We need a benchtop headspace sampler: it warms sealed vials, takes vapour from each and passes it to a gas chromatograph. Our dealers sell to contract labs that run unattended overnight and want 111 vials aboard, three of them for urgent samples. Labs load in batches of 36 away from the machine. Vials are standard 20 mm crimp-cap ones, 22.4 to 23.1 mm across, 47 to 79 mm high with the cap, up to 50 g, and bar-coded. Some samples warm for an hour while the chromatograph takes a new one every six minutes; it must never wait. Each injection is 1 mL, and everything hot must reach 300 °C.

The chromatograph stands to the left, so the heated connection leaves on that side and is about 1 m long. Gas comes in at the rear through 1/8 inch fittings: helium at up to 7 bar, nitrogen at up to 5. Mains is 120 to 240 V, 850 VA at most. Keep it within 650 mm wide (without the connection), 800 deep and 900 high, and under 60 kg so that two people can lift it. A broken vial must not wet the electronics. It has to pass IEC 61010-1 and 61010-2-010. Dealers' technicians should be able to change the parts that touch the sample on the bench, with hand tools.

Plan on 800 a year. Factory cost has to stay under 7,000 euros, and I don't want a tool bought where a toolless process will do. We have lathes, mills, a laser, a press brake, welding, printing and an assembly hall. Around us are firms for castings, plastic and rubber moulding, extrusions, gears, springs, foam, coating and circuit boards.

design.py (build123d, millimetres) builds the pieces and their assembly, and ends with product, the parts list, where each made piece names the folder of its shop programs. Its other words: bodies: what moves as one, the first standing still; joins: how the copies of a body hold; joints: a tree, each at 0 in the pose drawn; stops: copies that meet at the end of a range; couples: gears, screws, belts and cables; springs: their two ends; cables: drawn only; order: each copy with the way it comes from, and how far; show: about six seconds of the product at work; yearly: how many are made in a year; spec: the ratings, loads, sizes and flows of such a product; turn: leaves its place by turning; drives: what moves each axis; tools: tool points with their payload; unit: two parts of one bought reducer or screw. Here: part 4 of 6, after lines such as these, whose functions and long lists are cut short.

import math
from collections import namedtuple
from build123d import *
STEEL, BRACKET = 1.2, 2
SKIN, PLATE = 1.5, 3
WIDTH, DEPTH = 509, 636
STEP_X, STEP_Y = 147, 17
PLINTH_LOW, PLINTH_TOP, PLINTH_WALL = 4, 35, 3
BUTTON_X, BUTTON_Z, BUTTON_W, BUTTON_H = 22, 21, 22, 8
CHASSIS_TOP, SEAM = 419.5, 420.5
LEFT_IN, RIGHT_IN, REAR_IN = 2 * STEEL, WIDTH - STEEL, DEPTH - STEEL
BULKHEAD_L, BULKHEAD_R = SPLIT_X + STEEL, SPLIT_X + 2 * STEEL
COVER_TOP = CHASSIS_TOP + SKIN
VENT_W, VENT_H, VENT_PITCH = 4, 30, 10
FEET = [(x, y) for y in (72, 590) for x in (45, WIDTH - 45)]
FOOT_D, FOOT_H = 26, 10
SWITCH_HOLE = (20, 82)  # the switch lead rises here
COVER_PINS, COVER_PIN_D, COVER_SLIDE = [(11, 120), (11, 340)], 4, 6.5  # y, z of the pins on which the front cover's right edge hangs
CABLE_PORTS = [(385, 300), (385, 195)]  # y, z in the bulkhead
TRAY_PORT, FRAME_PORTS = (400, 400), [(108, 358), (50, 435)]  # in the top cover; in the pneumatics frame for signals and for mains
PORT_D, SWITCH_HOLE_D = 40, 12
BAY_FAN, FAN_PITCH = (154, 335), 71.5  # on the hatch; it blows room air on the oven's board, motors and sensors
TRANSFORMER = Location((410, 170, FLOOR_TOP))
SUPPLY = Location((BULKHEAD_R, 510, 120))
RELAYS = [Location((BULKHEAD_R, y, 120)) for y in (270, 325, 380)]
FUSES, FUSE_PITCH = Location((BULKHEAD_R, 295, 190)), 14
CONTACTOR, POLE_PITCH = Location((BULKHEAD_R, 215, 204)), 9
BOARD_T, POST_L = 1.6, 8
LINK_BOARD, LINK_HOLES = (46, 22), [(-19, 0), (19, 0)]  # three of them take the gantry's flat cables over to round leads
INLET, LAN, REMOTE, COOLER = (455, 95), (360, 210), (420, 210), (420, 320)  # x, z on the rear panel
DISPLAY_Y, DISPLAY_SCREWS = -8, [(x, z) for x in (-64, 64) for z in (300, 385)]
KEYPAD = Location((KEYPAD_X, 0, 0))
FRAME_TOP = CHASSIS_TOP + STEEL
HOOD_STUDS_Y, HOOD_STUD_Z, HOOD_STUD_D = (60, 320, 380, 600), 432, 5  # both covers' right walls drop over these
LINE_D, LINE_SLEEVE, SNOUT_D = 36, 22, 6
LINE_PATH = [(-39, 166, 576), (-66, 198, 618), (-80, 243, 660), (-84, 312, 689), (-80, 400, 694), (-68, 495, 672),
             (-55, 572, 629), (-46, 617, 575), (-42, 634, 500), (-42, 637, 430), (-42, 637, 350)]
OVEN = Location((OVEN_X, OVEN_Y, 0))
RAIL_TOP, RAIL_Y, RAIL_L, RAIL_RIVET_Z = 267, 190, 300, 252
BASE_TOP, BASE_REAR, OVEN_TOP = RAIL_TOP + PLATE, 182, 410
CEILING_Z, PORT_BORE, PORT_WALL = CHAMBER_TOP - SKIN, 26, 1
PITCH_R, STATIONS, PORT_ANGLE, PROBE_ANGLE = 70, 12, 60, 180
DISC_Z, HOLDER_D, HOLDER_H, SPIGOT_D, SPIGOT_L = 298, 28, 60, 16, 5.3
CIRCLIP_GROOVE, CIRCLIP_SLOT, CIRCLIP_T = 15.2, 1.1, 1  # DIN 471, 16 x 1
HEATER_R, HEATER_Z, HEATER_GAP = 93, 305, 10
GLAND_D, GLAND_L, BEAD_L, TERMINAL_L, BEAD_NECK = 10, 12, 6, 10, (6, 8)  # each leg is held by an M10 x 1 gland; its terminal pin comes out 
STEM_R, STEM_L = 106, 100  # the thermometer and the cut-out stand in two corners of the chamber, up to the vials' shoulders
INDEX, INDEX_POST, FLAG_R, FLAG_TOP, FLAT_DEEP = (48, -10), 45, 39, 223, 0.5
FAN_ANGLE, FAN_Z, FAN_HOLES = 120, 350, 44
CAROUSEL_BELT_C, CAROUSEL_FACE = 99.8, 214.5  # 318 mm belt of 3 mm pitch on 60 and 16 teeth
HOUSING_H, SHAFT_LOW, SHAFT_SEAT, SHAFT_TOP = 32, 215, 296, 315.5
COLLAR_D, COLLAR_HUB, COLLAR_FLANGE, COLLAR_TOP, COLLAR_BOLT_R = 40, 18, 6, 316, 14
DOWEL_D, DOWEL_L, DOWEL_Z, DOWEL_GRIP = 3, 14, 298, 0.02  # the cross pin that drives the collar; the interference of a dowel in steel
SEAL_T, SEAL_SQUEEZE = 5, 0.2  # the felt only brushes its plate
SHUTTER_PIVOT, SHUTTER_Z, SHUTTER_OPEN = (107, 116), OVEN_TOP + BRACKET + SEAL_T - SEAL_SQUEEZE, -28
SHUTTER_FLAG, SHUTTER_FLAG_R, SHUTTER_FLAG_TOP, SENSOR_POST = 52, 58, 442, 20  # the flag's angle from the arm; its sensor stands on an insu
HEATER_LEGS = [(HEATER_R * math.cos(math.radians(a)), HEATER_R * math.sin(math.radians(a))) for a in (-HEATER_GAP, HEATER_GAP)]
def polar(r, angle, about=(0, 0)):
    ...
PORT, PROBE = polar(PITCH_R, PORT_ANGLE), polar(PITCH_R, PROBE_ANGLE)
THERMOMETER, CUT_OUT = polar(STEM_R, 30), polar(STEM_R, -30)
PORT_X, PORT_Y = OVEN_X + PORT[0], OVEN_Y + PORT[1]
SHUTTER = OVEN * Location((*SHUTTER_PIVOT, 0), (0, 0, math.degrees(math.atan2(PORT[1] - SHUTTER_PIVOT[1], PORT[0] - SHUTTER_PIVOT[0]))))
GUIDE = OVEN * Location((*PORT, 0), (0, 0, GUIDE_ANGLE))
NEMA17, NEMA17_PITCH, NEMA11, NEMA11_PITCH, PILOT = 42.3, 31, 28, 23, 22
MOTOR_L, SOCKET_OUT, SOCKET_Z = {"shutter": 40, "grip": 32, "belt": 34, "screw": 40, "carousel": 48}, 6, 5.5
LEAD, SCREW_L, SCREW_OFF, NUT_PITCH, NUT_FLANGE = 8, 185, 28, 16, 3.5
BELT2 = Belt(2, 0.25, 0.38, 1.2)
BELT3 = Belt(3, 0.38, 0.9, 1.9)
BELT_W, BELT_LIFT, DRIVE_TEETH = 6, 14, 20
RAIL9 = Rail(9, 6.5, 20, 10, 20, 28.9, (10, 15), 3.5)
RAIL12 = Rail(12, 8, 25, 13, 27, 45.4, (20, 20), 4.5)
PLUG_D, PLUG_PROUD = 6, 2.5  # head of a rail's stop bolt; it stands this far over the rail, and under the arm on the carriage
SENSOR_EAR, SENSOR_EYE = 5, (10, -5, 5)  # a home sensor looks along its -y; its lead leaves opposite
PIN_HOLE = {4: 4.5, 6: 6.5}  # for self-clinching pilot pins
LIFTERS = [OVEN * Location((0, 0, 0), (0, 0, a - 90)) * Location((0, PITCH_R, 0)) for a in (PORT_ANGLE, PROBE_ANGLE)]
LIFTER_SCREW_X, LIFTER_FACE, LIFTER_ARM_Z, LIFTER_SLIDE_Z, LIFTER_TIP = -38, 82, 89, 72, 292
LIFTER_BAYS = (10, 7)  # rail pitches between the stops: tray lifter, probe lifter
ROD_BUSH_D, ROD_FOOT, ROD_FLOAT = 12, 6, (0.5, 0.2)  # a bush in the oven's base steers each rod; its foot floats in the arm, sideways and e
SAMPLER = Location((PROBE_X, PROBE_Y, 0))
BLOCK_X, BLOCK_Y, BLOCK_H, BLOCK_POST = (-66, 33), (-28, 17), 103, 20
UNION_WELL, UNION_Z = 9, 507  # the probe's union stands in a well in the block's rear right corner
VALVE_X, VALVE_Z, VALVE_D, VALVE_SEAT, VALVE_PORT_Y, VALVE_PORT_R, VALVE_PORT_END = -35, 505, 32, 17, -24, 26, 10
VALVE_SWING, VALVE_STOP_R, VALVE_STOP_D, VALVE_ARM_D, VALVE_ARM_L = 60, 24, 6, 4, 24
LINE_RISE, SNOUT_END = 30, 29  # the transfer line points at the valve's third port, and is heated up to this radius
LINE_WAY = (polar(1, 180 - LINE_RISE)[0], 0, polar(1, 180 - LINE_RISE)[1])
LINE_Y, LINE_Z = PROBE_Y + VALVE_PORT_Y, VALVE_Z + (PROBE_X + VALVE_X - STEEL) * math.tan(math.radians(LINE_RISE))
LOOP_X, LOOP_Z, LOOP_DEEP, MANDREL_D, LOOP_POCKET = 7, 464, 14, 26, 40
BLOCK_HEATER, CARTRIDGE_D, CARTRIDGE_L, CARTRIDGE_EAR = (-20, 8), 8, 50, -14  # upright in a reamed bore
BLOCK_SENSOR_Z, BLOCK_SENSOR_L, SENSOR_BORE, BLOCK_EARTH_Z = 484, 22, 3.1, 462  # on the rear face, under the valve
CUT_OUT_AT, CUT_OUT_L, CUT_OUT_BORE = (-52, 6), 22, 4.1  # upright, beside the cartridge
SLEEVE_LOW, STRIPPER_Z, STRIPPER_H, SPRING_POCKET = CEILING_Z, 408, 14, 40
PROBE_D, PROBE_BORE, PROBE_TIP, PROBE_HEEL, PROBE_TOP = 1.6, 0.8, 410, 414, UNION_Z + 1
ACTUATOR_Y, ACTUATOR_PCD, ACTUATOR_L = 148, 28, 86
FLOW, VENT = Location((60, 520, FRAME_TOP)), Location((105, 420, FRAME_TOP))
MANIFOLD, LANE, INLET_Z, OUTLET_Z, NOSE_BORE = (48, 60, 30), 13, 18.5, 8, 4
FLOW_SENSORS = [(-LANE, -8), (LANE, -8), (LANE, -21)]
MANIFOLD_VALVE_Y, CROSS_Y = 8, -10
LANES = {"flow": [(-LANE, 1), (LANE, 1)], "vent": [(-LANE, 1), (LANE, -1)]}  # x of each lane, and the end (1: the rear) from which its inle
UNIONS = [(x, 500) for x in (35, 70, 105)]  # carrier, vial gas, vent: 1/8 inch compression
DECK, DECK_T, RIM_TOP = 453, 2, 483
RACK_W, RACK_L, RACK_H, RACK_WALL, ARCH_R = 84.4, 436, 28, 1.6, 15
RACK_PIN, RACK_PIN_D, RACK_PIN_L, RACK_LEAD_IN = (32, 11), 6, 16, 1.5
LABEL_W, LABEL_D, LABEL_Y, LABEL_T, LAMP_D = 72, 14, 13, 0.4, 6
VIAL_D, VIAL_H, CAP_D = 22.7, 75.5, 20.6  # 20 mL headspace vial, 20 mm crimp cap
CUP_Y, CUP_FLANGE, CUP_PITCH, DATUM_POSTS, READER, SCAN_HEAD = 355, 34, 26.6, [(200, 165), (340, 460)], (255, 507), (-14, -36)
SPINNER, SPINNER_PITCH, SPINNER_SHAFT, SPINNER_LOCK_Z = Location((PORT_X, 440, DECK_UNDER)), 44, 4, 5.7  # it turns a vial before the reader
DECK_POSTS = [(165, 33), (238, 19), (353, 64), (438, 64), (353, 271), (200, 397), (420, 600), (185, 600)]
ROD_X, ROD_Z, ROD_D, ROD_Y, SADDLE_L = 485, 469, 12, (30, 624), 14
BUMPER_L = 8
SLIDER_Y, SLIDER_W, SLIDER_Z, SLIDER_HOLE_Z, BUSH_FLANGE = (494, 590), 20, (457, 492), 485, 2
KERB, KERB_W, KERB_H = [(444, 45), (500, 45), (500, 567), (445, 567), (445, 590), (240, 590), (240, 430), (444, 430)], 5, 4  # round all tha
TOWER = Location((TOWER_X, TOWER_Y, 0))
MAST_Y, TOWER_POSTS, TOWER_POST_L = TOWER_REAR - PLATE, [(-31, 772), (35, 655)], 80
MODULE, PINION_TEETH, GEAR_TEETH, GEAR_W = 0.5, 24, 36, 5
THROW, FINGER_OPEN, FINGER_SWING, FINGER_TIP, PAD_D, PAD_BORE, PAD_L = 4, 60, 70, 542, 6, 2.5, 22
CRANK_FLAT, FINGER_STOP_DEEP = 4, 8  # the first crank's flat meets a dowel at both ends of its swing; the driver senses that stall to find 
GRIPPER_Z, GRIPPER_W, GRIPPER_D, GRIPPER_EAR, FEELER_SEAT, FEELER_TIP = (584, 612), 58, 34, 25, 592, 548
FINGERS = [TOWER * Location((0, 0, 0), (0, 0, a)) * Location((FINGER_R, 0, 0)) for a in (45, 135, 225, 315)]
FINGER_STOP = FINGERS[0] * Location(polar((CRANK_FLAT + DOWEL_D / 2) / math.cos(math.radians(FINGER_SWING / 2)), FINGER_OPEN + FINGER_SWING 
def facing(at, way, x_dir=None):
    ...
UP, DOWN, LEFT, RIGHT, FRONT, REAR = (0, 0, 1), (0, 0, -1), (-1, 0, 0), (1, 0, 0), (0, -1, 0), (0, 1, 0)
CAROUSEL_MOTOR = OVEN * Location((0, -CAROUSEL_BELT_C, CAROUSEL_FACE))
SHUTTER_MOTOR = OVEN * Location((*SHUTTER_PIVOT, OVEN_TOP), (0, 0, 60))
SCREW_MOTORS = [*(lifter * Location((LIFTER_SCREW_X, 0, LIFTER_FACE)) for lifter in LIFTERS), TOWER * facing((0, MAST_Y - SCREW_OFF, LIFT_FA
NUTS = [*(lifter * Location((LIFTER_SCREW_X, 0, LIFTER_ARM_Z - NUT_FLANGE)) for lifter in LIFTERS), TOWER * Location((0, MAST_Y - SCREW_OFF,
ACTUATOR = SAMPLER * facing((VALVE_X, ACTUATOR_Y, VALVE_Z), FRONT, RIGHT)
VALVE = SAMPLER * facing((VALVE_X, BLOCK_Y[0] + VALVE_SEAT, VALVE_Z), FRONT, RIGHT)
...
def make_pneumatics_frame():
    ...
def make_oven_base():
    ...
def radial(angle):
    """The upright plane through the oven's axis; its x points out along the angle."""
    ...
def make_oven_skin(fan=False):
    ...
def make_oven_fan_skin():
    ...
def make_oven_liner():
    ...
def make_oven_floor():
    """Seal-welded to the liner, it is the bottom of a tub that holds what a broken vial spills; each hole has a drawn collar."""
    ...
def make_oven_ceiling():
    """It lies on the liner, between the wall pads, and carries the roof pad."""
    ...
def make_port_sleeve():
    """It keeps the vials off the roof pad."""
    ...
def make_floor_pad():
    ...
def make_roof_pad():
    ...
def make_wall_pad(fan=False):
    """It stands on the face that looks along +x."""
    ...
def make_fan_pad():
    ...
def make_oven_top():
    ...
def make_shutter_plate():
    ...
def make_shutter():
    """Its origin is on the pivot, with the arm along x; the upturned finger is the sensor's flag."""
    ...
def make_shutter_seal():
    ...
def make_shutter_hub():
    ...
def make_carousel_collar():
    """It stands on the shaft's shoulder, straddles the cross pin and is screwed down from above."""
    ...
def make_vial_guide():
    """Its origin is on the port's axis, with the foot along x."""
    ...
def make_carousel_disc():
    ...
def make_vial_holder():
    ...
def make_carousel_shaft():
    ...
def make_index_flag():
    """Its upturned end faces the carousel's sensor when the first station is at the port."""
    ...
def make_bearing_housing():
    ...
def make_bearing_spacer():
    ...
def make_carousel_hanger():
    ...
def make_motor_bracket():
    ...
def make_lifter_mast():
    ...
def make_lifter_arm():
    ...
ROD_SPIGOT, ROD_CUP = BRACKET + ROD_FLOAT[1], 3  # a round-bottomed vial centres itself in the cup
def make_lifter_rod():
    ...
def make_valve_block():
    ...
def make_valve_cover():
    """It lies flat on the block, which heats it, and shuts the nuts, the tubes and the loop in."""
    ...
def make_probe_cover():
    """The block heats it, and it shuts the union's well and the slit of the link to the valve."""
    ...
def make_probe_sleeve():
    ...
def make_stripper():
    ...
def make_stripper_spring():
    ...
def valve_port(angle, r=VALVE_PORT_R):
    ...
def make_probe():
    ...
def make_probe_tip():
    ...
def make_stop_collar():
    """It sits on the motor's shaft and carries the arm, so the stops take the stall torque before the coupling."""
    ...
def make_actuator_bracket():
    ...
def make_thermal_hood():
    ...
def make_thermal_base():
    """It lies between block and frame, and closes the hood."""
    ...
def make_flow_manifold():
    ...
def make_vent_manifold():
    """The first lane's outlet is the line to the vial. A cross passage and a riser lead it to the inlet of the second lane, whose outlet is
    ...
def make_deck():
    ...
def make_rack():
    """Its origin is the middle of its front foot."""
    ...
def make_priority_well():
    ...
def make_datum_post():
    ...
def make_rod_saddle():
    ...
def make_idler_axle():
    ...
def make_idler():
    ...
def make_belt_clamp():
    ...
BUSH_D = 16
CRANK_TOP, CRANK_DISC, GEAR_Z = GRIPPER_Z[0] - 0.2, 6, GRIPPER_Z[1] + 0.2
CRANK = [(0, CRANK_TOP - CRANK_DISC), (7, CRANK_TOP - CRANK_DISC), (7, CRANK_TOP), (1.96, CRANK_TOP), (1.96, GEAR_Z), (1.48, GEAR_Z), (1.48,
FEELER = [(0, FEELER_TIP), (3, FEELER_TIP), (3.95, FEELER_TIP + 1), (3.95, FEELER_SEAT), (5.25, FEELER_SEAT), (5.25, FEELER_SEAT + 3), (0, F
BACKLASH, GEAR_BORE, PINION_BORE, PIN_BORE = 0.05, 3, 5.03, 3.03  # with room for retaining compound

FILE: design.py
def make_finger_crank():
    with BuildPart() as crank:
        add(lathe_body(CRANK))
        rods([(THROW, 0, CRANK_TOP)], DOWN, PIN_BORE, CRANK_DISC, CUT)
        block(-8, 8, CRANK_FLAT, 8, CRANK_TOP - CRANK_DISC, CRANK_TOP, CUT)
    return crank.part


def make_finger_pad():
    return ring(PAD_BORE, PAD_D, 0, PAD_L)


def make_feeler():
    return lathe_body(FEELER)


def spur_gear(teeth, bore):
    """Involute teeth of 20 degrees; one points along x."""
    pitch = MODULE * teeth / 2
    base, root, tip = pitch * math.cos(math.radians(20)), pitch - 1.25 * MODULE, pitch + MODULE

    def half_angle(r):
        turn = math.acos(min(base / r, 1))
        return math.degrees((math.pi * MODULE / 2 - BACKLASH) / (2 * pitch) + math.tan(math.radians(20)) - math.radians(20) - math.tan(turn) + turn)

    flank = (pitch - 0.8 * MODULE, pitch, tip)
    foot = half_angle(flank[0]) + math.degrees(0.2 * MODULE / root)
    with BuildPart() as gear:
        with BuildSketch():
            with BuildLine():
                for k in range(teeth):
                    at = 360 * k / teeth
                    Line(polar(root, at - foot), polar(flank[0], at - half_angle(flank[0])))
                    ThreePointArc(*(polar(r, at - half_angle(r)) for r in flank))
                    Line(polar(tip, at - half_angle(tip)), polar(tip, at + half_angle(tip)))
                    ThreePointArc(*(polar(r, at + half_angle(r)) for r in flank))
                    Polyline(polar(flank[0], at + half_angle(flank[0])), polar(root, at + foot), polar(root, at + 360 / teeth - foot))
            make_face()
            Circle(bore / 2, mode=CUT)
        extrude(amount=GEAR_W)
    return gear.part


def make_finger_gear():
    return spur_gear(GEAR_TEETH, GEAR_BORE)


def make_finger_pinion():
    return spur_gear(PINION_TEETH, PINION_BORE)


# Bought parts
HEADS = {"Pan": {3: (5.6, 2.4), 4: (8, 3.1)}, "Button": {3: (5.7, 1.65), 4: (7.6, 2.2)}, "Socket": {2.5: (4.5, 2.5), 3: (5.5, 3), 4: (7, 4)}, "Tapping": {2.2: (4.2, 1.8), 2.9: (5.5, 2.4)}}
STANDARDS = {"Pan": "ISO7045", "Button": "ISO7380", "Socket": "ISO4762", "Tapping": "TAPPING", "Countersunk": "ISO10642", "Set": "ISO4026", "Clinch": "CLINCH"}
RIVET_GRIPS = {6: 2 * STEEL, 8: STEEL + BRACKET}


def make_fastener(kind):
    family = kind.split()[0]
    if family == "Board":
        return lathe_body([(1.5, 0), (2.1, 0), (2.1, POST_L), (1.5, POST_L)])
    d, *rest = size_of(kind)
    r = d / 2
    if family == "Clinch":
        rim, high = {3: (3.15, 1.5), 4: (3.95, 2), 6: (5.5, 4)}[d]
        return lathe_body([(r, -0.9), (CLINCH_HOLE[d] / 2, -0.9), (CLINCH_HOLE[d] / 2, 0), (rim, 0), (rim, high), (r, high)])
    length = rest[0]
    if family == "Rivet":
        grip = RIVET_GRIPS[length]
        return lathe_body([(0, 1), (1.2, 1), (1.2, 1.4), (4.2, 0.6), (4.2, 0), (r, 0), (r, -grip), (2.9, -grip - 1.4), (r, -grip - 3.4), (0, -grip - 3.4)])
    shank = [(r, 0.12 * d - length), (0.38 * d, -length), (0, -length)]
    if family == "Set":
        head = [(0, 0), (r, 0)]
    elif family == "Countersunk":
        head = [(0, 0), (1.12 * d, 0), (r, r - 1.12 * d)]
    else:
        wide, high = HEADS[family][d]
        crown = [(0.45 * wide, high), (wide / 2, 0.9 * high)] if family == "Socket" else [(0.26 * wide, high), (wide / 2, (0.2 if family == "Button" else 0.45) * high)]
        head = [(0, high), *crown, (wide / 2, 0), (r, 0)]
    with BuildPart() as screw:
        add(lathe_body(head + shank))
        hex_prism((0.5 if family == "Set" else 0.62) * d, head[0][1] - 0.35 * d, head[0][1], CUT)
    return screw.part


def make_stepper(kind, side=NEMA17, pitch=NEMA17_PITCH, thread=(3, 4.5), shaft=5):
    length = MOTOR_L[kind]
    with BuildPart() as case:
        block(-side / 2, side / 2, -side / 2, side / 2, -length, 0)
        chamfer(case.edges().filter_by(Axis.Z), 0.1 * side)
        block(-8, 8, -side / 2 - SOCKET_OUT, -side / 2, SOCKET_Z - length - 3, SOCKET_Z - length + 3)  # keyed socket
        rods([(0, 0, 0)], UP, PILOT, 2)
        rods([(0, 0, 2)], DOWN, shaft + 0.2, 10, CUT)
        rods(corners(pitch, pitch, 0), DOWN, *thread, CUT)
    return case.part


def make_shaft(d, low, high, flat=None):
    with BuildPart() as shaft:
        add(lathe_body([(0, low), (d / 2, low), (d / 2, high - 0.3), (d / 2 - 0.3, high), (0, high)]))
        if flat:
            block(d / 2 - FLAT_DEEP, d, -d, d, *flat, CUT)
    return shaft.part


def make_screw_nut():
    with BuildPart() as nut:
        add(lathe_body([(4, 0), (11, 0), (11, NUT_FLANGE), (5.1, NUT_FLANGE), (5.1, 15), (4, 15)]))
        rods([(x * NUT_PITCH / 2, 0, 0) for x in (-1, 1)], UP, 3, NUT_FLANGE, CUT)
    return nut.part


def drum_radius(teeth, size):
    return teeth * size.pitch / (2 * math.pi) - size.land


def make_pulley(teeth, bore, hub_d, lock, size=BELT2):
    r, low, high = drum_radius(teeth, size), BELT_LIFT - 6, BELT_LIFT + 1
    with BuildPart() as pulley:
        add(lathe_body([(bore / 2, 0), (hub_d / 2, 0), (hub_d / 2, low - 1), (r + 2, low - 1), (r + 2, low), (r, low), (r, high), (r + 2, high), (r + 2, high + 1), (bore / 2, high + 1)]))
        rods([(*polar(r - 0.15, 360 * k / teeth), low) for k in range(teeth)], UP, size.groove, high - low, CUT)
        rods([(0, 0, 3.5)], RIGHT, lock, hub_d, CUT)
    return pulley.part


def make_belt(centres, teeth=(DRIVE_TEETH, DRIVE_TEETH), size=BELT2):
    def loop(extra):
        r0, r1 = (drum_radius(n, size) + extra for n in teeth)
        lean = 90 - math.degrees(math.asin((r0 - r1) / centres))
        with BuildLine() as line:
            ThreePointArc(polar(r0, lean), (-r0, 0), polar(r0, -lean))
            Line(polar(r0, -lean), polar(r1, -lean, (centres, 0)))
            ThreePointArc(polar(r1, -lean, (centres, 0)), (centres + r1, 0), polar(r1, lean, (centres, 0)))
            Line(polar(r1, lean, (centres, 0)), polar(r0, lean))
        return line.wire()

    with BuildPart() as belt:
        extrude(Face(loop(size.land + size.back), [loop(0)]), BELT_W / 2, both=True)
    return belt.part


def make_rail(size, bays):
    """Its origin is under its first hole."""
    with BuildPart() as rail:
        w, h = size.width / 2, size.height
        side = [(w, 0), (w, 0.45 * h), (w - 0.8, 0.6 * h), (w, 0.8 * h), (w, h)]
        prism(Plane.YZ, outline(side + [(-y, z) for y, z in side[::-1]]), -5, bays * size.pitch + 5)
        with Locations(*[(k * size.pitch, 0, h) for k in range(bays + 1)]):
            CounterBoreHole(1.75, PLUG_D / 2, size.sink)
    return rail.part


def make_rail_carriage(size):
    with BuildPart() as carriage:
        l, w = size.carriage_l / 2, size.carriage_w / 2
        block(-l, l, -w, w, size.top - size.height - 1.5, size.top)
        chamfer(carriage.edges().filter_by(Axis.X).group_by(Axis.Z)[-1], 0.3)
        block(-l, l, -size.width / 2 - 0.05, size.width / 2 + 0.05, 0, size.height + 0.05, CUT)
        rods(corners(*size.holes, size.top), DOWN, 3, 3.4, CUT)
    return carriage.part


def ring(bore, d, low, high):
    return lathe_body([(bore / 2, low), (d / 2, low), (d / 2, high), (bore / 2, high)])


def make_bush():
    return lathe_body([(6.02, -12), (BUSH_D / 2, -12), (BUSH_D / 2, 0), (10, 0), (10, BUSH_FLANGE), (6.02, BUSH_FLANGE)])


def make_sensor():
    with BuildPart() as sensor:
        block(-5, 5, -5, 5, 0, SENSOR_EAR)
        block(5, 15, -5, 5, 0, 8)
        rods([(0, 0, 0)], UP, 3.2, SENSOR_EAR, CUT)
        rods([SENSOR_EYE], REAR, 4, 0.5, CUT)
    return sensor.part


def make_pilot_pin(d, long, t):
    """The sheet lies between z = 0 and t."""
    r, shank = d / 2, PIN_HOLE[d] / 2 + 0.02
    return lathe_body([(0, -0.4), (shank + 0.6, -0.4), (shank + 0.6, 0), (shank, 0), (shank, t), (r, t), (r, long - r), (r / 3, long), (0, long)])


def make_dowel(d, long):
    return lathe_body([(0, 0), (d / 2 - 0.2, 0), (d / 2, 0.5), (d / 2, long - 0.5), (d / 2 - 0.2, long), (0, long)])


def make_hood_stud():
    """The frame's flange lies under z = 0, the cover behind the head."""
    neck = STEEL + 2 * HOOD_PLAY
    return lathe_body([(0, -STEEL - 1.2), (3, -STEEL - 1.2), (3, -STEEL), (2, -STEEL), (2, 0), (HOOD_STUD_D / 2, 0), (HOOD_STUD_D / 2, neck), (4, neck), (4.5, neck + 0.5), (4.5, neck + 1), (0, neck + 1)])


def make_stop_bolt(rail, stud):
    top = rail.sink + PLUG_PROUD
    with BuildPart() as bolt:
        add(lathe_body([(0, -stud), (1.5, -stud), (1.5, 0), (2.75, 0), (2.75, rail.sink), (PLUG_D / 2, rail.sink), (PLUG_D / 2, top), (0, top)]))
        hex_prism(2.5, top - 2, top, CUT)
    return bolt.part


def make_cable_clip():
    with BuildPart() as clip:
        block(-5, 5, -5, 5, 0, 2 * CLIP_WAY)
        block(-5, 5, -3.5, 3.5, CLIP_WAY - 1.25, CLIP_WAY + 1.25, CUT)
    return clip.part


def make_circlip():
    inner, lug, gap = CIRCLIP_GROOVE / 2, 3.7, 3.3
    with BuildPart() as clip:
        with BuildSketch():
            with Locations((0, 0.4)):
                Circle(inner + 1.8)
            with Locations((0, -0.6 * inner)):
                Rectangle(10, inner, align=(Align.CENTER, Align.MAX))
            Circle(inner + lug, mode=Mode.INTERSECT)
            Circle(inner, mode=CUT)
            Rectangle(gap, 2 * inner, align=(Align.CENTER, Align.MAX), mode=CUT)
            with Locations((-gap, -9), (gap, -9)):
                Circle(0.85, mode=CUT)
        extrude(amount=CIRCLIP_T)
    return clip.part


def make_standoff(thread, long):
    """Hexagonal, tapped at the top, with a stud below z = 0."""
    with BuildPart() as post:
        hex_prism({3: 5.5, 4: 7}[thread], 0, long)
        rods([(0, 0, 0)], DOWN, thread, 5)
        rods([(0, 0, long)], DOWN, thread, min(8, long - 2), CUT)
    return post.part


def make_screw_in(thread, stud, across, body, probe=(0, 0), bore=0):
    """A sensor, heater, valve or fitting: stud and probe below z = 0, a hexagon and a round body above."""
    with BuildPart() as part:
        rods([(0, 0, 0)], DOWN, thread, stud)
        hex_prism(across, 0, 5)
        rods([(0, 0, 5)], UP, *body)
        if probe[0]:
            rods([(0, 0, 0)], DOWN, *probe)
        if bore:
            rods([(0, 0, -stud)], UP, bore, stud + 5 + body[1], CUT)
    return part.part


def make_gas_valve():
    """Gas enters the side of its neck and leaves through its nose, which an O-ring seals in the manifold."""
    inlet, tip = INLET_Z - MANIFOLD[2], -19.5
    with BuildPart() as valve:
        add(make_screw_in(8, 6, 14, (17, 28), (5, 14)))
        rods([(0, 0, 0)], DOWN, NOSE_BORE - 0.02, -tip)
        rods([(0, 0, tip)], UP, 1.5, inlet - tip + 1, CUT)
        rods([(0, 0, inlet)], REAR, 1.5, 3, CUT)
    return valve.part


def make_nut(thread, across, high):
    with BuildPart() as nut:
        hex_prism(across, 0, high)
        rods([(0, 0, 0)], UP, thread, high, CUT)
    return nut.part


def make_grommet(hole, t):
    """The sheet lies between z = 0 and t."""
    bore, rim, lip = hole / 2 - (4 if hole > 20 else 2), hole / 2 + 2, 2 if hole > 20 else 1.5
    return lathe_body([(bore, -lip), (rim - 1, -lip), (rim, 0), (hole / 2, 0), (hole / 2, t), (rim, t), (rim - 1, t + lip), (bore, t + lip)])


def make_spill_kerb():
    with BuildPart() as kerb:
        prism(Plane.XY, outline(KERB), COVER_TOP, COVER_TOP + KERB_H)
        prism(Plane.XY, outline(KERB, KERB_W), COVER_TOP, COVER_TOP + KERB_H, CUT)
    return kerb.part


def make_foot():
    return lathe_body([(5, 0), (FOOT_D / 2 - 1.5, 0), (FOOT_D / 2, FOOT_H), (2.2, FOOT_H), (2.2, 6), (5, 6)])


def make_power_switch():
    with BuildPart() as switch:
        prism(Plane.XZ, box_outline(BUTTON_X - BUTTON_W / 2, BUTTON_X + BUTTON_W / 2, BUTTON_Z - BUTTON_H / 2, BUTTON_Z + BUTTON_H / 2, radius=1), STEP_Y - 1.5, 26)
        block(BUTTON_X - 6, BUTTON_X + 6, 26, 44, 15, 27)
        block(BUTTON_X - 14, BUTTON_X + 14, 43, 52, 21, 23)
        holes("switch")
    return switch.part


def make_transformer():
    with BuildPart() as transformer:
        block(-64, 64, -58, 58, 0, 2)
        block(-75, 75, -28, 28, 2, 127)
        prism(Plane.XY, box_outline(-50, 50, -58, 58, radius=18), 27, 102)
        holes("transformer", frame=TRANSFORMER)
    return transformer.part


def make_supply():
    with BuildPart() as supply:
        block(0, 30, -79.5, 79.5, -48.5, 48.5)
        block(14, 30, -79.5, -66, -44, 44, CUT)
        holes("supply", use="tap", frame=SUPPLY)
    return supply.part


def make_relay():
    with BuildPart() as relay:
        block(0, 3, -22.5, 22.5, -29, 29)
        block(3, 23, -22.5, 22.5, -18, 18)
        holes("relays", frame=RELAYS[0])
    return relay.part


def make_contactor():
    with BuildPart() as contactor:
        block(0, 3, -22.5, 22.5, -29, 29)
        block(3, 44, -22.5, 22.5, -20, 20)
        block(3, 44, -13, 13, -29, 29)  # shrouded terminals of the three poles
        block(44, 57, -22.5, 22.5, -12, 12)
        holes("contactor", frame=CONTACTOR)
    return contactor.part


def make_fuse_block():
    with BuildPart() as holder:
        block(0, 3, -39, 39, -8, 8)
        for k in range(4):
            block(0, 20, (k - 1.5) * FUSE_PITCH - 6, (k - 1.5) * FUSE_PITCH + 6, -17, 17)
        holes("fuses", frame=FUSES)
    return holder.part


def make_inlet():
    x, z = INLET
    with BuildPart() as inlet:
        block(x - 25, x + 25, DEPTH, DEPTH + 3, z - 18, z + 18)
        prism(Plane.XZ, box_outline(x - 13.7, x + 13.7, z - 15.7, z + 15.7, radius=2), DEPTH, DEPTH - 45)
        block(x - 12, x + 12, DEPTH - 12, DEPTH + 3, z - 4, z + 12, CUT)  # IEC 60320 C14
        holes("inlet")
    return inlet.part


def make_socket():
    """Its face lies behind the rear panel."""
    with BuildPart() as socket:
        block(-18, 18, -6, 0, -9, 9)
        block(-9, 9, -26, 0, -9, 9)
        block(-6, 6, -12, 0, -5, 5, CUT)
        rods([(x, 0, 0) for x in (-14, 14)], FRONT, 3, 6, CUT)
    return socket.part


def make_cooler():
    with BuildPart() as fan:
        prism(Plane.XY, box_outline(-40, 40, -40, 40, radius=4), 0, 25)
        rods([(0, 0, 0)], UP, 76, 25, CUT)
        rods([(0, 0, 1)], UP, 32, 22)
        for k in range(7):
            prism(Plane.XY, outline([polar(15, 360 * k / 7), polar(38.5, 360 * k / 7 + 15), polar(38.5, 360 * k / 7 + 35), polar(15, 360 * k / 7 + 25)]), 10, 12)
        rods(corners(FAN_PITCH, FAN_PITCH, 0), UP, 4, 25, CUT)
    return fan.part


def make_earth_tag():
    with BuildPart() as tag:
        add(ring(4.3, 8, 0, TAG_T))
        block(3, 14, -2, 2, 0, TAG_T)
    return tag.part


STRIP_BLADES = [((k - 2.5) * BLADE_PITCH, 7) for k in range(6)]


def blades(points):
    with Locations(*points):
        Box(*BLADE, align=(Align.CENTER, Align.CENTER, Align.MIN))


def make_earth_strip():
    with BuildPart() as strip:
        block(-3 * BLADE_PITCH, 3 * BLADE_PITCH, -5, STRIP_BLADES[0][1] + BLADE[1] / 2, 0, TAG_T)
        blades(STRIP_BLADES)
        rods([(0, 0, 0)], UP, 4.3, TAG_T, CUT)
    return strip.part


def make_cover_tab():
    with BuildPart() as tab:
        rods([(0, 0, 0)], UP, 8, TAG_T)
        blades([(0, 0)])
    return tab.part


def make_display():
    with BuildPart() as display:
        block(-68, 68, DISPLAY_Y - BOARD_T, DISPLAY_Y, 295, 390)
        block(-56, 56, DISPLAY_Y - BOARD_T - 7, DISPLAY_Y - BOARD_T, 350, 380)
        rods([(x, DISPLAY_Y - BOARD_T, z) for x, z in ((-54, 316), (-54, 308), (-2, 314), (19, 314), (42, 314))], FRONT, 4, 7)  # status lamps
        holes("display", frame=KEYPAD)
    return display.part


def make_oven_heater():
    r = 3.25
    with BuildPart() as heater:
        with BuildSketch(radial(HEATER_GAP)):
            with Locations((HEATER_R, HEATER_Z)):
                Circle(r)
        revolve(axis=Axis.Z, revolution_arc=360 - 2 * HEATER_GAP)
        rods([(*p, BASE_TOP) for p in HEATER_LEGS], UP, 10, HEATER_Z + 5 - BASE_TOP)
        rods([(*p, BASE_TOP) for p in HEATER_LEGS], UP, 14, 5)  # the glands' shoulders
        rods([(*p, BASE_TOP) for p in HEATER_LEGS], DOWN, GLAND_D, GLAND_L)
        rods([(*p, BASE_TOP - GLAND_L) for p in HEATER_LEGS], UP, *BEAD_NECK, CUT)
    return heater.part


def make_heater_terminal():
    """Its origin is on the gland's end."""
    with BuildPart() as pin:
        rods([(0, 0, BEAD_L + TERMINAL_L)], DOWN, 3, BEAD_L + TERMINAL_L + BEAD_NECK[1] - 3)
        hex_prism(5.5, BEAD_L, BEAD_L + 2.4)
        hex_prism(5.5, BEAD_L + 4, BEAD_L + 6.4)  # the lead's tag lies between the nuts
    return pin.part


def make_heater_bead():
    d, deep = BEAD_NECK
    return lathe_body([(0, -deep), (d / 2, -deep), (d / 2, 0), (4, 0), (4, BEAD_L), (1.5, BEAD_L), (1.5, 3 - deep), (0, 3 - deep)])


def make_block_heater():
    """Its flange lies on z = 0."""
    with BuildPart() as heater:
        rods([(0, 0, -CARTRIDGE_L)], UP, CARTRIDGE_D - 0.04, CARTRIDGE_L + 5)
        prism(Plane.XY, box_outline(CARTRIDGE_EAR - 5, 6, -6, 6, radius=4), 0, SKIN)
        holes("cartridge", frame=CARTRIDGE)
    return heater.part


def make_fan_motor():
    with BuildPart() as motor:
        prism(Plane.XY, box_outline(-28, 28, -14, 14, radius=4), -2, 0)
        rods([(0, 0, -2)], DOWN, 14, 12)
        rods([(0, 0, -14)], DOWN, 32, 42)
        rods([(0, 0, 0)], DOWN, 4.2, 20, CUT)
        holes("fan", frame=FAN)
    return motor.part


def make_impeller():
    with BuildPart() as impeller:
        add(ring(4, 56, 26, 27))
        add(ring(4, 10, 26, 36))
        for k in range(8):
            at = 45 * (k + 0.5)
            prism(Plane.XY, outline([polar(12, at - 2), polar(27.5, at - 1), polar(27.5, at + 1), polar(12, at + 2)]), 27, 35)
        holes("impeller", use="tap", frame=FAN, length=5)
    return impeller.part


def make_valve():
    """Six 1/16 inch ports with 1/4 inch nuts; the standoff tube points to -z."""
    level = BLOCK_Y[0] + VALVE_SEAT - VALVE_PORT_Y
    with BuildPart() as valve:
        add(lathe_body([(3.1, -110), (6, -110), (6, 0), (VALVE_D / 2, 0), (VALVE_D / 2, 24), (8.5, 24), (8.5, 35), (0, 35), (0, 12), (3.1, 12)]))
        for angle in range(30, 360, 60):
            port = Plane(origin=(0, 0, level), z_dir=(*polar(1, angle), 0))
            prism(port, hexagon(2.3), 14, 22)
            prism(port, hexagon(3.17), 22, VALVE_PORT_R)
            rods([(*polar(VALVE_PORT_END, angle), level)], port.z_dir, 1.7, VALVE_PORT_R, CUT)
        holes("valve", frame=VALVE)
    return valve.part


def coupling_tenon(turn, low, high, play=0):
    with BuildPart() as tenon:
        with Locations(Location((0, 0, (low + high) / 2), (0, 0, turn))):
            Box(2 * COUPLING_D, COUPLING_TENON[0] + 2 * play, high - low)
        rods([(0, 0, low)], UP, COUPLING_D + 20 * play, high - low, Mode.INTERSECT)
    return tenon.part


def make_coupling_hub():
    with BuildPart() as hub:
        rods([(0, 0, 0)], UP, COUPLING_D, COUPLING_HUB)
        add(coupling_tenon(45, COUPLING_HUB, COUPLING_HUB + COUPLING_TENON[1]))
        rods([(0, 0, 0)], UP, 6, COUPLING_L, CUT)
        rods([(0, 0, COUPLING_HUB / 2)], RIGHT, 4, COUPLING_D, CUT)
    return hub.part


def make_coupling_disc():
    """It slides on the hubs' crossed tenons."""
    low, high, deep = COUPLING_HUB + 0.3, COUPLING_L - COUPLING_HUB - 0.3, COUPLING_TENON[1]
    with BuildPart() as disc:
        rods([(0, 0, low)], UP, COUPLING_D, high - low)
        add(coupling_tenon(45, low, low + deep, 0.01), mode=CUT)
        add(coupling_tenon(-45, high - deep, high, 0.01), mode=CUT)
    return disc.part


def make_actuator():
    with BuildPart() as case:
        add(lathe_body([(0, -ACTUATOR_L), (14, -ACTUATOR_L), (14, -72), (16, -72), (16, -34), (18, -34), (18, 0), (PILOT / 2, 0), (PILOT / 2, 2), (3.1, 2), (3.1, -8), (0, -8)]))
        holes("actuator", use="tap", frame=ACTUATOR)
    return case.part


def make_transfer_line():
    """Its heated snout passes the wall and the thermal hood, up to the valve's nut."""
    wall = Vector(STEEL, LINE_Y, LINE_Z)
    start = wall + Vector(LINE_WAY) * (LINE_SLEEVE - 2)
    with BuildPart() as line:
        with BuildLine() as path:
            Spline(start, *LINE_PATH, tangents=(LINE_WAY, DOWN), tangent_scalars=(1, 1))
        with BuildSketch(Plane(origin=start, z_dir=LINE_WAY)):
            Circle(LINE_D / 2)
        sweep(path=path.wire())
        rods([wall - Vector(LINE_WAY) * 12], LINE_WAY, LINE_D + 4, LINE_SLEEVE + 12)
        block(STEEL, 40, LINE_Y - 30, LINE_Y + 30, LINE_Z - 40, LINE_Z + 40, CUT)
        prism(Plane.YZ, box_outline(LINE_Y - 34, LINE_Y + 34, LINE_Z - 12, LINE_Z + 12, radius=6), STEEL - 4, STEEL)
        block(STEEL, 7.5, LINE_Y - 9, LINE_Y + 9, LINE_Z - 8, LINE_Z + 3)  # the leads leave this downward
        rods([SAMPLER.position + Vector(valve_port(180 - LINE_RISE, SNOUT_END))], LINE_WAY, SNOUT_D, 30)
        holes("line")
    return line.part


def make_rack_label():
    with BuildPart() as label:
        prism(Plane.XY, box_outline(-LABEL_W / 2, LABEL_W / 2, LABEL_Y - LABEL_D / 2, LABEL_Y + LABEL_D / 2, 0.3, 0.7), RACK_H - LABEL_T, RACK_H)
    return label.part


def make_rack_lamp():
    """Its origin is on the deck."""
    return lathe_body([(0, -10), (LAMP_D / 2, -10), (LAMP_D / 2, 0), (6, 0), (6, 1), (2.5, 1), (2.5, 3), (1.5, 4), (0, 4)])


def make_reader():
    with BuildPart() as reader:
        prism(Plane.XY, box_outline(-38, 38, -54, 54, radius=2), 0, 38)
        rods([(6 * x, 9 * row + 4.5 * (x % 2) - 20, 38) for x in range(-4, 5) for row in range(8 - x % 2)], DOWN, 3.5, 1, CUT)  # perforated lid
        rods(corners(66, 98, 38), DOWN, 4, 2, CUT)
        head = Plane(origin=(*SCAN_HEAD, 38), x_dir=(PORT_X - READER[0] - SCAN_HEAD[0], SPINNER.position.Y - READER[1] - SCAN_HEAD[1], 0), z_dir=UP)
        prism(head, box_outline(-11, 11, -12, 12, radius=1.5), 0, 16)  # it looks at the spinner
        prism(head, box_outline(10, 12, -9, 9), 4, 13, CUT)
        rods([(0, y, 0) for y in (-40, 40)], UP, 4, 6, CUT)
    return reader.part


def make_reader_cover():
    """The slotted white box behind the reader; the lead comes up into it."""
    with BuildPart() as cover:
        prism(Plane.XY, box_outline(-38, 38, 54, 96, radius=2), 0, 41)
        prism(Plane.XY, box_outline(-38, 38, 54, 96, STEEL), 0, 41 - STEEL, CUT)
        with BuildSketch(Plane.XY.offset(41)):
            with Locations((0, 75)):
                with GridLocations(VENT_PITCH, 0, 6, 1):
                    SlotOverall(30, 5, rotation=90)
        extrude(amount=-STEEL, mode=CUT)
    return cover.part


def make_spinner_motor():
    with BuildPart() as motor:
        add(lathe_body([(0, -22), (17, -22), (17, 0), (4, 0), (4, DECK_T), (2.1, DECK_T), (2.1, -6), (0, -6)]))
        prism(Plane.XY, box_outline(-5, 5, -SPINNER_PITCH / 2 - 4, -16, radius=2), -1, 0)
        prism(Plane.XY, box_outline(-5, 5, 16, SPINNER_PITCH / 2 + 4, radius=2), -1, 0)
        holes("spinner", frame=SPINNER)
    return motor.part


def make_vial():
    r, lip = VIAL_D / 2, VIAL_H - 4
    return lathe_body([(0, 0), (r - 1.5, 0), (r, 1.5), (r, 60), (7.8, 64), (7.8, lip), (10, lip), (10, VIAL_H), (6.3, VIAL_H), (6.3, 63.5), (r - 1.2, 59.5), (r - 1.2, 1.5), (0, 1.5)])


def make_cap(pierced=0):
    r, low, top = CAP_D / 2, VIAL_H - 4, VIAL_H + 2.5
    return lathe_body([(pierced / 2, VIAL_H), (10, VIAL_H), (10, low), (8.6, low), (8.6, low - 0.5), (r, low - 0.5), (r, top - 0.8), (r - 0.8, top), (4.8, top), (4.8, top - 0.6), (pierced / 2, top - 0.6)])


# Places of repeated parts
HEATER_NUTS, HEATER_ENDS = ([OVEN * facing((*p, z), DOWN) for p in HEATER_LEGS] for z in (RAIL_TOP, BASE_TOP - GLAND_L))
HOLDERS = [OVEN * Location((*polar(PITCH_R, 360 * k / STATIONS), DISC_Z + PLATE)) for k in range(STATIONS)]
CRANKS = [finger * Location((0, 0, 0), (0, 0, FINGER_OPEN)) for finger in FINGERS]
GEARS = [finger * Location((0, 0, GEAR_Z), (0, 0, 180 / GEAR_TEETH)) for finger in FINGERS]
GAS_VALVES = [module * Location((x, MANIFOLD_VALVE_Y, MANIFOLD[2])) for module in (FLOW, VENT) for x in (-LANE, LANE)]
GAS_FITTINGS = [module * facing((x, end * MANIFOLD[1] / 2, INLET_Z if end == side else OUTLET_Z), (0, end, 0))
                for module, kind in ((FLOW, "flow"), (VENT, "vent")) for end in (1, -1) for x, side in LANES[kind]]
PORT_PLUGS = [GAS_FITTINGS[7], VENT * facing((MANIFOLD[0] / 2, CROSS_Y, OUTLET_Z), RIGHT), VENT * Location((LANE, CROSS_Y, MANIFOLD[2]))]
OVEN_VIAL = OVEN * Location((*PORT, DISC_Z + PLATE + 3))
VALVE_TAIL = (VALVE.inverse() * COUPLING_HUBS[1]).position.Z - COUPLING_HUB
MOTOR_END = (ACTUATOR.inverse() * COUPLING).position.Z + COUPLING_HUB
FLATS = Location((0, 0, 0), (0, 0, VALVE_SWING / 2))
BEARINGS_Z = (RAIL_TOP - HOUSING_H + 2, RAIL_TOP - 7)
TOWER_POST_SEATS = [TOWER * facing((x, MAST_Y - TOWER_POST_L, z), REAR) for x, z in TOWER_POSTS]
ROD_SEATS = [lifter * Location((0, 0, LIFTER_ARM_Z + BRACKET)) for lifter in LIFTERS]
WASHERS = [*(seat * Location((0, 0, -ROD_SPIGOT - WASHER_T)) for seat in ROD_SEATS), OVEN * Location((0, 0, COLLAR_TOP))]

if __name__ == "__main__":
    screw = {kind: make_fastener(kind) for kind in HARDWARE}
    foot, oven_rail, relay, socket, link_board = make_foot(), make_oven_rail(), make_relay(), make_socket(), make_link_board()
    link_post, grip_post, nut3 = make_standoff(3, POST_L), make_standoff(3, GRIP_POST), make_nut(3, 5.5, 2.4)
    liner, wall_pad, holder, mast, lifter_arm, lifter_rod = make_oven_liner(), make_wall_pad(), make_vial_holder(), make_lifter_mast(), make_lifter_arm(), make_lifter_rod()

    screw_motor, lead_screw, screw_nut, motor_bracket = make_stepper("screw", shaft=8), make_shaft(8, -7.9, SCREW_L), make_screw_nut(), make_motor_bracket()
    belt_motor, motor_shaft, pulley = make_stepper("belt"), make_shaft(5, -7.9, 24, (4, 24)), make_pulley(DRIVE_TEETH, 5, 16, 3)
    lifter_rail, carriage9, rail_stop, sensor = make_rail(RAIL9, LIFTER_BAYS[0]), make_rail_carriage(RAIL9), make_stop_bolt(RAIL9, 6), make_sensor()
    inner_ring, outer_ring, nut6, block_post = ring(8, 12.5, 0, 7), ring(12.6, 22, 0, 7), make_nut(6, 10, 5.2), ring(4.4, 10, 0, BLOCK_POST)
    cooler, gas_valve, gas_sensor, hood_stud = make_cooler(), make_gas_valve(), make_screw_in(5, 5, 10, (11, 12)), make_hood_stud()
    fitting, union, union_nut = make_screw_in(5, 5, 8, (6, 8), bore=1.6), make_screw_in(8, 14, 13, (8, 16), bore=1.6), make_nut(8, 13, 4)
    rack, vial, cap, well, datum_post = make_rack(), make_vial(), make_cap(), make_priority_well(), make_datum_post()
    rack_pin, cover_pin, stop_pin = make_pilot_pin(RACK_PIN_D, RACK_PIN_L, DECK_T), make_pilot_pin(COVER_PIN_D, 8, STEEL), make_pilot_pin(VALVE_STOP_D, 16, BRACKET)
    dowel, washer, rod_bush = make_dowel(DOWEL_D, DOWEL_L), ring(4.3, 12, 0, WASHER_T), lathe_body([(4.03, -10), (ROD_BUSH_D / 2 + 0.015, -10), (ROD_BUSH_D / 2 + 0.015, 0), (8, 0), (8, 2), (4.03, 2)])
    deck_post, tower_post, insert, saddle, bumper, bush = make_standoff(4, 30), make_standoff(3, TOWER_POST_L), ring(3, 4, -4, 0), make_rod_saddle(), ring(ROD_D - 0.4, 20, 0, BUMPER_L), make_bush()
    grommet, label, lamp, earth_tag = make_grommet(PORT_D, STEEL), make_rack_label(), make_rack_lamp(), make_earth_tag()
    bead, terminal, gland_nut, coupling_hub = make_heater_bead(), make_heater_terminal(), make_nut(GLAND_D, 16, 5), make_coupling_hub()
    earth_strip, cover_tab, lock_washer = make_earth_strip(), make_cover_tab(), ring(4.3, 8, 0, LOCK_T)
    circlip, cable_clip, carriage_stop = make_circlip(), make_cable_clip(), make_stop_bolt(RAIL12, 8)
    idler, idler_axle, belt_clamp = make_idler(), make_idler_axle(), make_belt_clamp()
    crank, gear, finger_pin, pad = make_finger_crank(), make_finger_gear(), make_shaft(3, 0, 40), make_finger_pad()
    assembly = Compound(children=[
        Location() * make_plinth(),  # Plinth-1
        *[Location((*p, 0)) * foot for p in FEET],  # Foot
        Location() * make_power_switch(),  # Power switch-1
        Location() * make_switch_cover(),  # Switch cover-1
        Location() * make_floor_pan(),  # Floor pan-1
        Location() * make_left_wall(),  # Left wall-1
        Location() * make_rear_panel(),  # Rear panel-1
        Location() * make_rear_hatch(),  # Rear hatch-1
        Location() * make_bulkhead(),  # Bulkhead-1
        Location((LEFT_IN, RAIL_Y, RAIL_TOP)) * oven_rail,  # Oven rail-1
        Location((BULKHEAD_L, RAIL_Y, RAIL_TOP), (0, 0, 180)) * oven_rail,  # Oven rail-2
        Location() * make_front_cover(),  # Front cover-1
        Location() * make_keypad_panel(),  # Keypad panel-1
        *[facing((BULKHEAD_L, *p), LEFT) * cover_pin for p in COVER_PINS],  # Cover pin
        Location() * make_right_panel(),  # Right panel-1
        Location() * make_top_cover(),  # Top cover-1
        Location() * make_spill_kerb(),  # Spill kerb-1
        Location((*SWITCH_HOLE, PLINTH_TOP)) * make_grommet(SWITCH_HOLE_D, STEEL),  # Switch grommet-1
        *[place * grommet for place in (*(facing((BULKHEAD_L, *p), RIGHT) for p in CABLE_PORTS), *(Location((*p, CHASSIS_TOP)) for p in FRAME_PORTS))],  # Grommet
        Location((*TRAY_PORT, CHASSIS_TOP)) * make_grommet(PORT_D, SKIN),  # Tray grommet-1
        KEYPAD * make_bezel(),  # Bezel-1
        KEYPAD * make_display_window(),  # Display window-1
        KEYPAD * make_key_mat(),  # Key mat-1
        KEYPAD * make_display(),  # Display-1
        KEY_AT * make_key_board(),  # Key board-1
        MAIN_AT * make_main_board(),  # Main board-1
        MOTOR_BOARDS[0] * make_motor_board(),  # Motor board-1
        MOTOR_BOARDS[1] * make_tray_board(),  # Tray board-1
        *[place * link_board for place in LINK_BOARDS],  # Link board
        *[LINK_BOARDS[0] * Location((*p, -POST_L)) * link_post for p in LINK_HOLES],  # Link standoff
        *[LINK_BOARDS[2] * Location((*p, -GRIP_POST)) * grip_post for p in LINK_HOLES],  # Grip standoff
        TRANSFORMER * make_transformer(),  # Transformer-1
        SUPPLY * make_supply(),  # Power supply-1
        *[place * relay for place in RELAYS],  # Heater relay
        FUSES * make_fuse_block(),  # Fuse block-1
        CONTACTOR * make_contactor(),  # Heater contactor-1
        Location() * make_inlet(),  # Mains inlet-1
        Location((LAN[0], REAR_IN, LAN[1])) * socket,  # LAN socket-1
        Location((REMOTE[0], REAR_IN, REMOTE[1])) * socket,  # Remote socket-1
        facing((COOLER[0], REAR_IN, COOLER[1]), FRONT, RIGHT) * cooler,  # Cooling fan-1
        facing((BAY_FAN[0], DEPTH, BAY_FAN[1]), FRONT, RIGHT) * cooler,  # Cooling fan-2
        *[place * earth_tag for place in EARTH_TAGS],  # Earth tag
        *[place * earth_strip for place in EARTH_STRIPS],  # Earth strip
        *[place * Location((0, 0, TAG_T)) * lock_washer for place in EARTH_STUDS],  # Lock washer
        *[place * cover_tab for place in COVER_TABS.values()],  # Earth tab
        *[place * cable_clip for place in CLIPS.values()],  # Cable clip
        OVEN * make_oven_base(),  # Oven base-1
        OVEN * make_oven_skin(),  # Oven skin-1
        OVEN * Location((0, 0, 0), (0, 0, 180)) * make_oven_fan_skin(),  # Oven fan skin-1
        *[place * liner for place in oven_faces(0, 180)],  # Oven liner
        OVEN * make_floor_pad(),  # Floor pad-1
        OVEN * make_oven_floor(),  # Oven floor-1
        OVEN * make_oven_ceiling(),  # Oven ceiling-1
        OVEN * Location((*PORT, CEILING_Z)) * make_port_sleeve(),  # Port sleeve-1
        OVEN * make_roof_pad(),  # Roof pad-1
        *[place * wall_pad for place in oven_faces(0, 60, 180, 240, 300)],  # Wall pad
        OVEN * Location((0, 0, 0), (0, 0, FAN_ANGLE)) * make_fan_pad(),  # Fan pad-1
        OVEN * make_oven_top(),  # Oven top-1
        OVEN * make_oven_heater(),  # Oven heater-1
        *[place * bead for place in HEATER_ENDS],  # Heater bead
        *[place * terminal for place in HEATER_ENDS],  # Heater terminal
        *[place * gland_nut for place in HEATER_NUTS],  # Heater nut
        OVEN * facing((*THERMOMETER, RAIL_TOP), DOWN) * make_screw_in(6, 7, 10, (7, 10), (3, STEM_L)),  # Thermometer-1
        BLOCK_SENSOR * make_screw_in(6, 7, 10, (7, 10), (3, BLOCK_SENSOR_L)),  # Block thermometer-1
        OVEN * facing((*CUT_OUT, RAIL_TOP), DOWN) * make_screw_in(6, 7, 14, (16, 10), (4, STEM_L)),  # Thermal cut-out-1
        FAN * make_fan_motor(),  # Oven fan motor-1
        FAN * Location((0, 0, 0), (0, 0, -90)) * make_shaft(4, -19.9, 36, (26, 36)),  # Oven fan shaft-1
        FAN * make_impeller(),  # Oven impeller-1
        OVEN * Location((0, 0, RAIL_TOP)) * make_bearing_housing(),  # Bearing housing-1
        *[OVEN * Location((0, 0, z)) * inner_ring for z in BEARINGS_Z],  # Bearing inner ring
        *[OVEN * Location((0, 0, z)) * outer_ring for z in BEARINGS_Z],  # Bearing outer ring
        OVEN * Location((0, 0, BEARINGS_Z[0] + 7)) * make_bearing_spacer(),  # Bearing spacer-1
        OVEN * make_carousel_shaft(),  # Carousel shaft-1
        OVEN * make_index_flag(),  # Index flag-1
        OVEN * make_carousel_disc(),  # Carousel disc-1
        OVEN * make_carousel_collar(),  # Carousel collar-1
        OVEN * facing((0, -DOWEL_L / 2, DOWEL_Z), REAR) * dowel,  # Dowel-1
        FINGER_STOP * facing((0, 0, GRIPPER_Z[0] + FINGER_STOP_DEEP), DOWN) * dowel,  # Dowel-2
        *[place * washer for place in WASHERS],  # Washer
        *[place * holder for place in HOLDERS],  # Vial holder
        *[place * Location((0, 0, -PLATE - CIRCLIP_T)) * circlip for place in HOLDERS],  # Circlip
        BIG_PULLEY * make_pulley(60, 8, 22, 4, BELT3),  # Carousel pulley-1
        PULLEYS[2] * make_pulley(16, 5, 13, 3, BELT3),  # Carousel pinion-1
        OVEN * Location((0, 0, CAROUSEL_FACE + BELT_LIFT), (0, 0, -90)) * make_belt(CAROUSEL_BELT_C, (60, 16), BELT3),  # Carousel belt-1
        CAROUSEL_MOTOR * make_carousel_hanger(),  # Carousel hanger-1
        CAROUSEL_MOTOR * make_stepper("carousel"),  # Carousel motor-1
        CAROUSEL_MOTOR * motor_shaft,  # Carousel motor shaft-1
        OVEN * facing((*INDEX, RAIL_TOP), DOWN) * make_standoff(3, INDEX_POST),  # Standoff-1
        *[Location((*p, COVER_TOP)) * deck_post for p in DECK_POSTS],  # Deck standoff
        OVEN * make_shutter_plate(),  # Shutter plate-1
        SHUTTER * make_shutter(),  # Shutter-1
        OVEN * Location((*PORT, SHUTTER_Z - SEAL_T)) * make_shutter_seal(),  # Shutter seal-1
        SHUTTER_HUB * make_shutter_hub(),  # Shutter hub-1
        SHUTTER_MOTOR * make_stepper("shutter"),  # Shutter motor-1
        SHUTTER * Location((0, 0, OVEN_TOP)) * motor_shaft,  # Shutter motor shaft-1
        GUIDE * make_vial_guide(),  # Vial guide-1
        *[place * mast for place in LIFTERS],  # Lifter mast
        *[place * lifter_arm for place in LIFTERS],  # Lifter arm
        *[place * lifter_rod for place in ROD_SEATS],  # Lifter rod
        *[place * Location((0, 0, BASE_TOP)) * rod_bush for place in LIFTERS],  # Rod bush
        *[place * lifter_rail for place in LIFTER_RAILS],  # Lifter rail
        *[place * carriage9 for place in LIFTER_SLIDES],  # Lifter slide
        *[place * motor_bracket for place in SCREW_MOTORS],  # Motor bracket
        *[place * screw_motor for place in SCREW_MOTORS],  # Screw motor
        *[place * lead_screw for place in SCREW_MOTORS],  # Lead screw
        *[place * screw_nut for place in NUTS],  # Lead nut
        *[place * rail_stop for place in STOPS[:6]],  # Rail stop
        *[place * carriage_stop for place in STOPS[6:]],  # Carriage stop
        *[place * sensor for place in SENSORS],  # Home sensor
        SENSORS[3] * ring(3.4, 8, -SENSOR_POST, 0),  # Sensor post-1
        FEELER_SENSOR * make_screw_in(5, 11, 7, (5, 7)),  # Feeler sensor-1
        Location() * make_pneumatics_frame(),  # Pneumatics frame-1
        Location() * make_pneumatics_front_cover(),  # Pneumatics front cover-1
        Location() * make_pneumatics_rear_cover(),  # Pneumatics rear cover-1
        *[facing((FRAME_RIGHT, y, HOOD_STUD_Z), RIGHT) * hood_stud for y in HOOD_STUDS_Y],  # Hood stud
        Location((*positions("frame post")[0][:2], OVEN_TOP)) * ring(4.4, 8, 0, CHASSIS_TOP - OVEN_TOP),  # Frame spacer-1
        Location() * make_transfer_line(),  # Transfer line-1
        SAMPLER * make_valve_block(),  # Valve block-1
        *[Location((x, y, FRAME_TOP)) * block_post for x, y, _ in positions("block")],  # Block post
        SAMPLER * make_valve_cover(),  # Valve cover-1
        SAMPLER * make_probe_cover(),  # Probe cover-1
        SAMPLER * make_thermal_hood(),  # Thermal hood-1
        SAMPLER * make_thermal_base(),  # Thermal base-1
        SAMPLER * make_probe_sleeve(),  # Probe sleeve-1
        SAMPLER * Location((0, 0, STRIPPER_Z)) * make_stripper(),  # Stripper-1
        SAMPLER * Location((0, 0, STRIPPER_Z + STRIPPER_H)) * make_stripper_spring(),  # Stripper spring-1
        SAMPLER * make_probe(),  # Probe-1
        SAMPLER * make_probe_tip(),  # Probe tip-1
        SAMPLER * Location((0, 0, UNION_Z)) * make_screw_in(8, 8, 11, (8, 7), bore=PROBE_D),  # Probe fitting-1
        SAMPLER * facing((LOOP_X, BLOCK_Y[0], LOOP_Z), REAR) * ring(MANDREL_D + 0.2, MANDREL_D + 6.6, 0, LOOP_DEEP),  # Sample loop-1
        CARTRIDGE * make_block_heater(),  # Block heater-1
        BLOCK_CUT_OUT * make_screw_in(6, 7, 14, (16, 10), (4, CUT_OUT_L)),  # Block cut-out-1
        VALVE * make_valve(),  # Six-port valve-1
        VALVE * FLATS * make_shaft(6, VALVE_TAIL, 11.9, (VALVE_TAIL, VALVE_TAIL + 12)),  # Valve rotor-1
        *[place * coupling_hub for place in COUPLING_HUBS],  # Coupling hub
        COUPLING * make_coupling_disc(),  # Coupling disc-1
        STOP_COLLAR * make_stop_collar(),  # Stop collar-1
        STOP_COLLAR * facing((0, -3.2, STOP_COLLAR_L / 2), FRONT) * make_dowel(VALVE_ARM_D, VALVE_ARM_L),  # Valve arm-1
        *[place * stop_pin for place in VALVE_STOPS],  # Valve stop
        SAMPLER * make_actuator_bracket(),  # Actuator bracket-1
        ACTUATOR * make_actuator(),  # Valve motor-1
        ACTUATOR * FLATS * make_shaft(6, -7.9, MOTOR_END, (4, MOTOR_END)),  # Valve motor shaft-1
        FLOW * make_flow_manifold(),  # Flow manifold-1
        VENT * make_vent_manifold(),  # Vent manifold-1
        *[place * gas_valve for place in GAS_VALVES],  # Gas valve
        *[FLOW * Location((*p, MANIFOLD[2])) * gas_sensor for p in FLOW_SENSORS[:2]],  # Pressure sensor
        FLOW * Location((*FLOW_SENSORS[2], MANIFOLD[2])) * make_screw_in(5, 5, 10, (11, 12), (2, MANIFOLD[2] - OUTLET_Z + 0.5)),  # Flow sensor-1
        *[place * fitting for place in GAS_FITTINGS[:7]],  # Tube fitting
        *[place * make_screw_in(5, 5, 8, (6, 1)) for place in PORT_PLUGS],  # Port plug
        *[facing((x, DEPTH, z), REAR) * union for x, z in UNIONS],  # Gas union
        *[facing((x, REAR_IN, z), FRONT) * union_nut for x, z in UNIONS],  # Union nut
        Location() * make_deck(),  # Deck-1
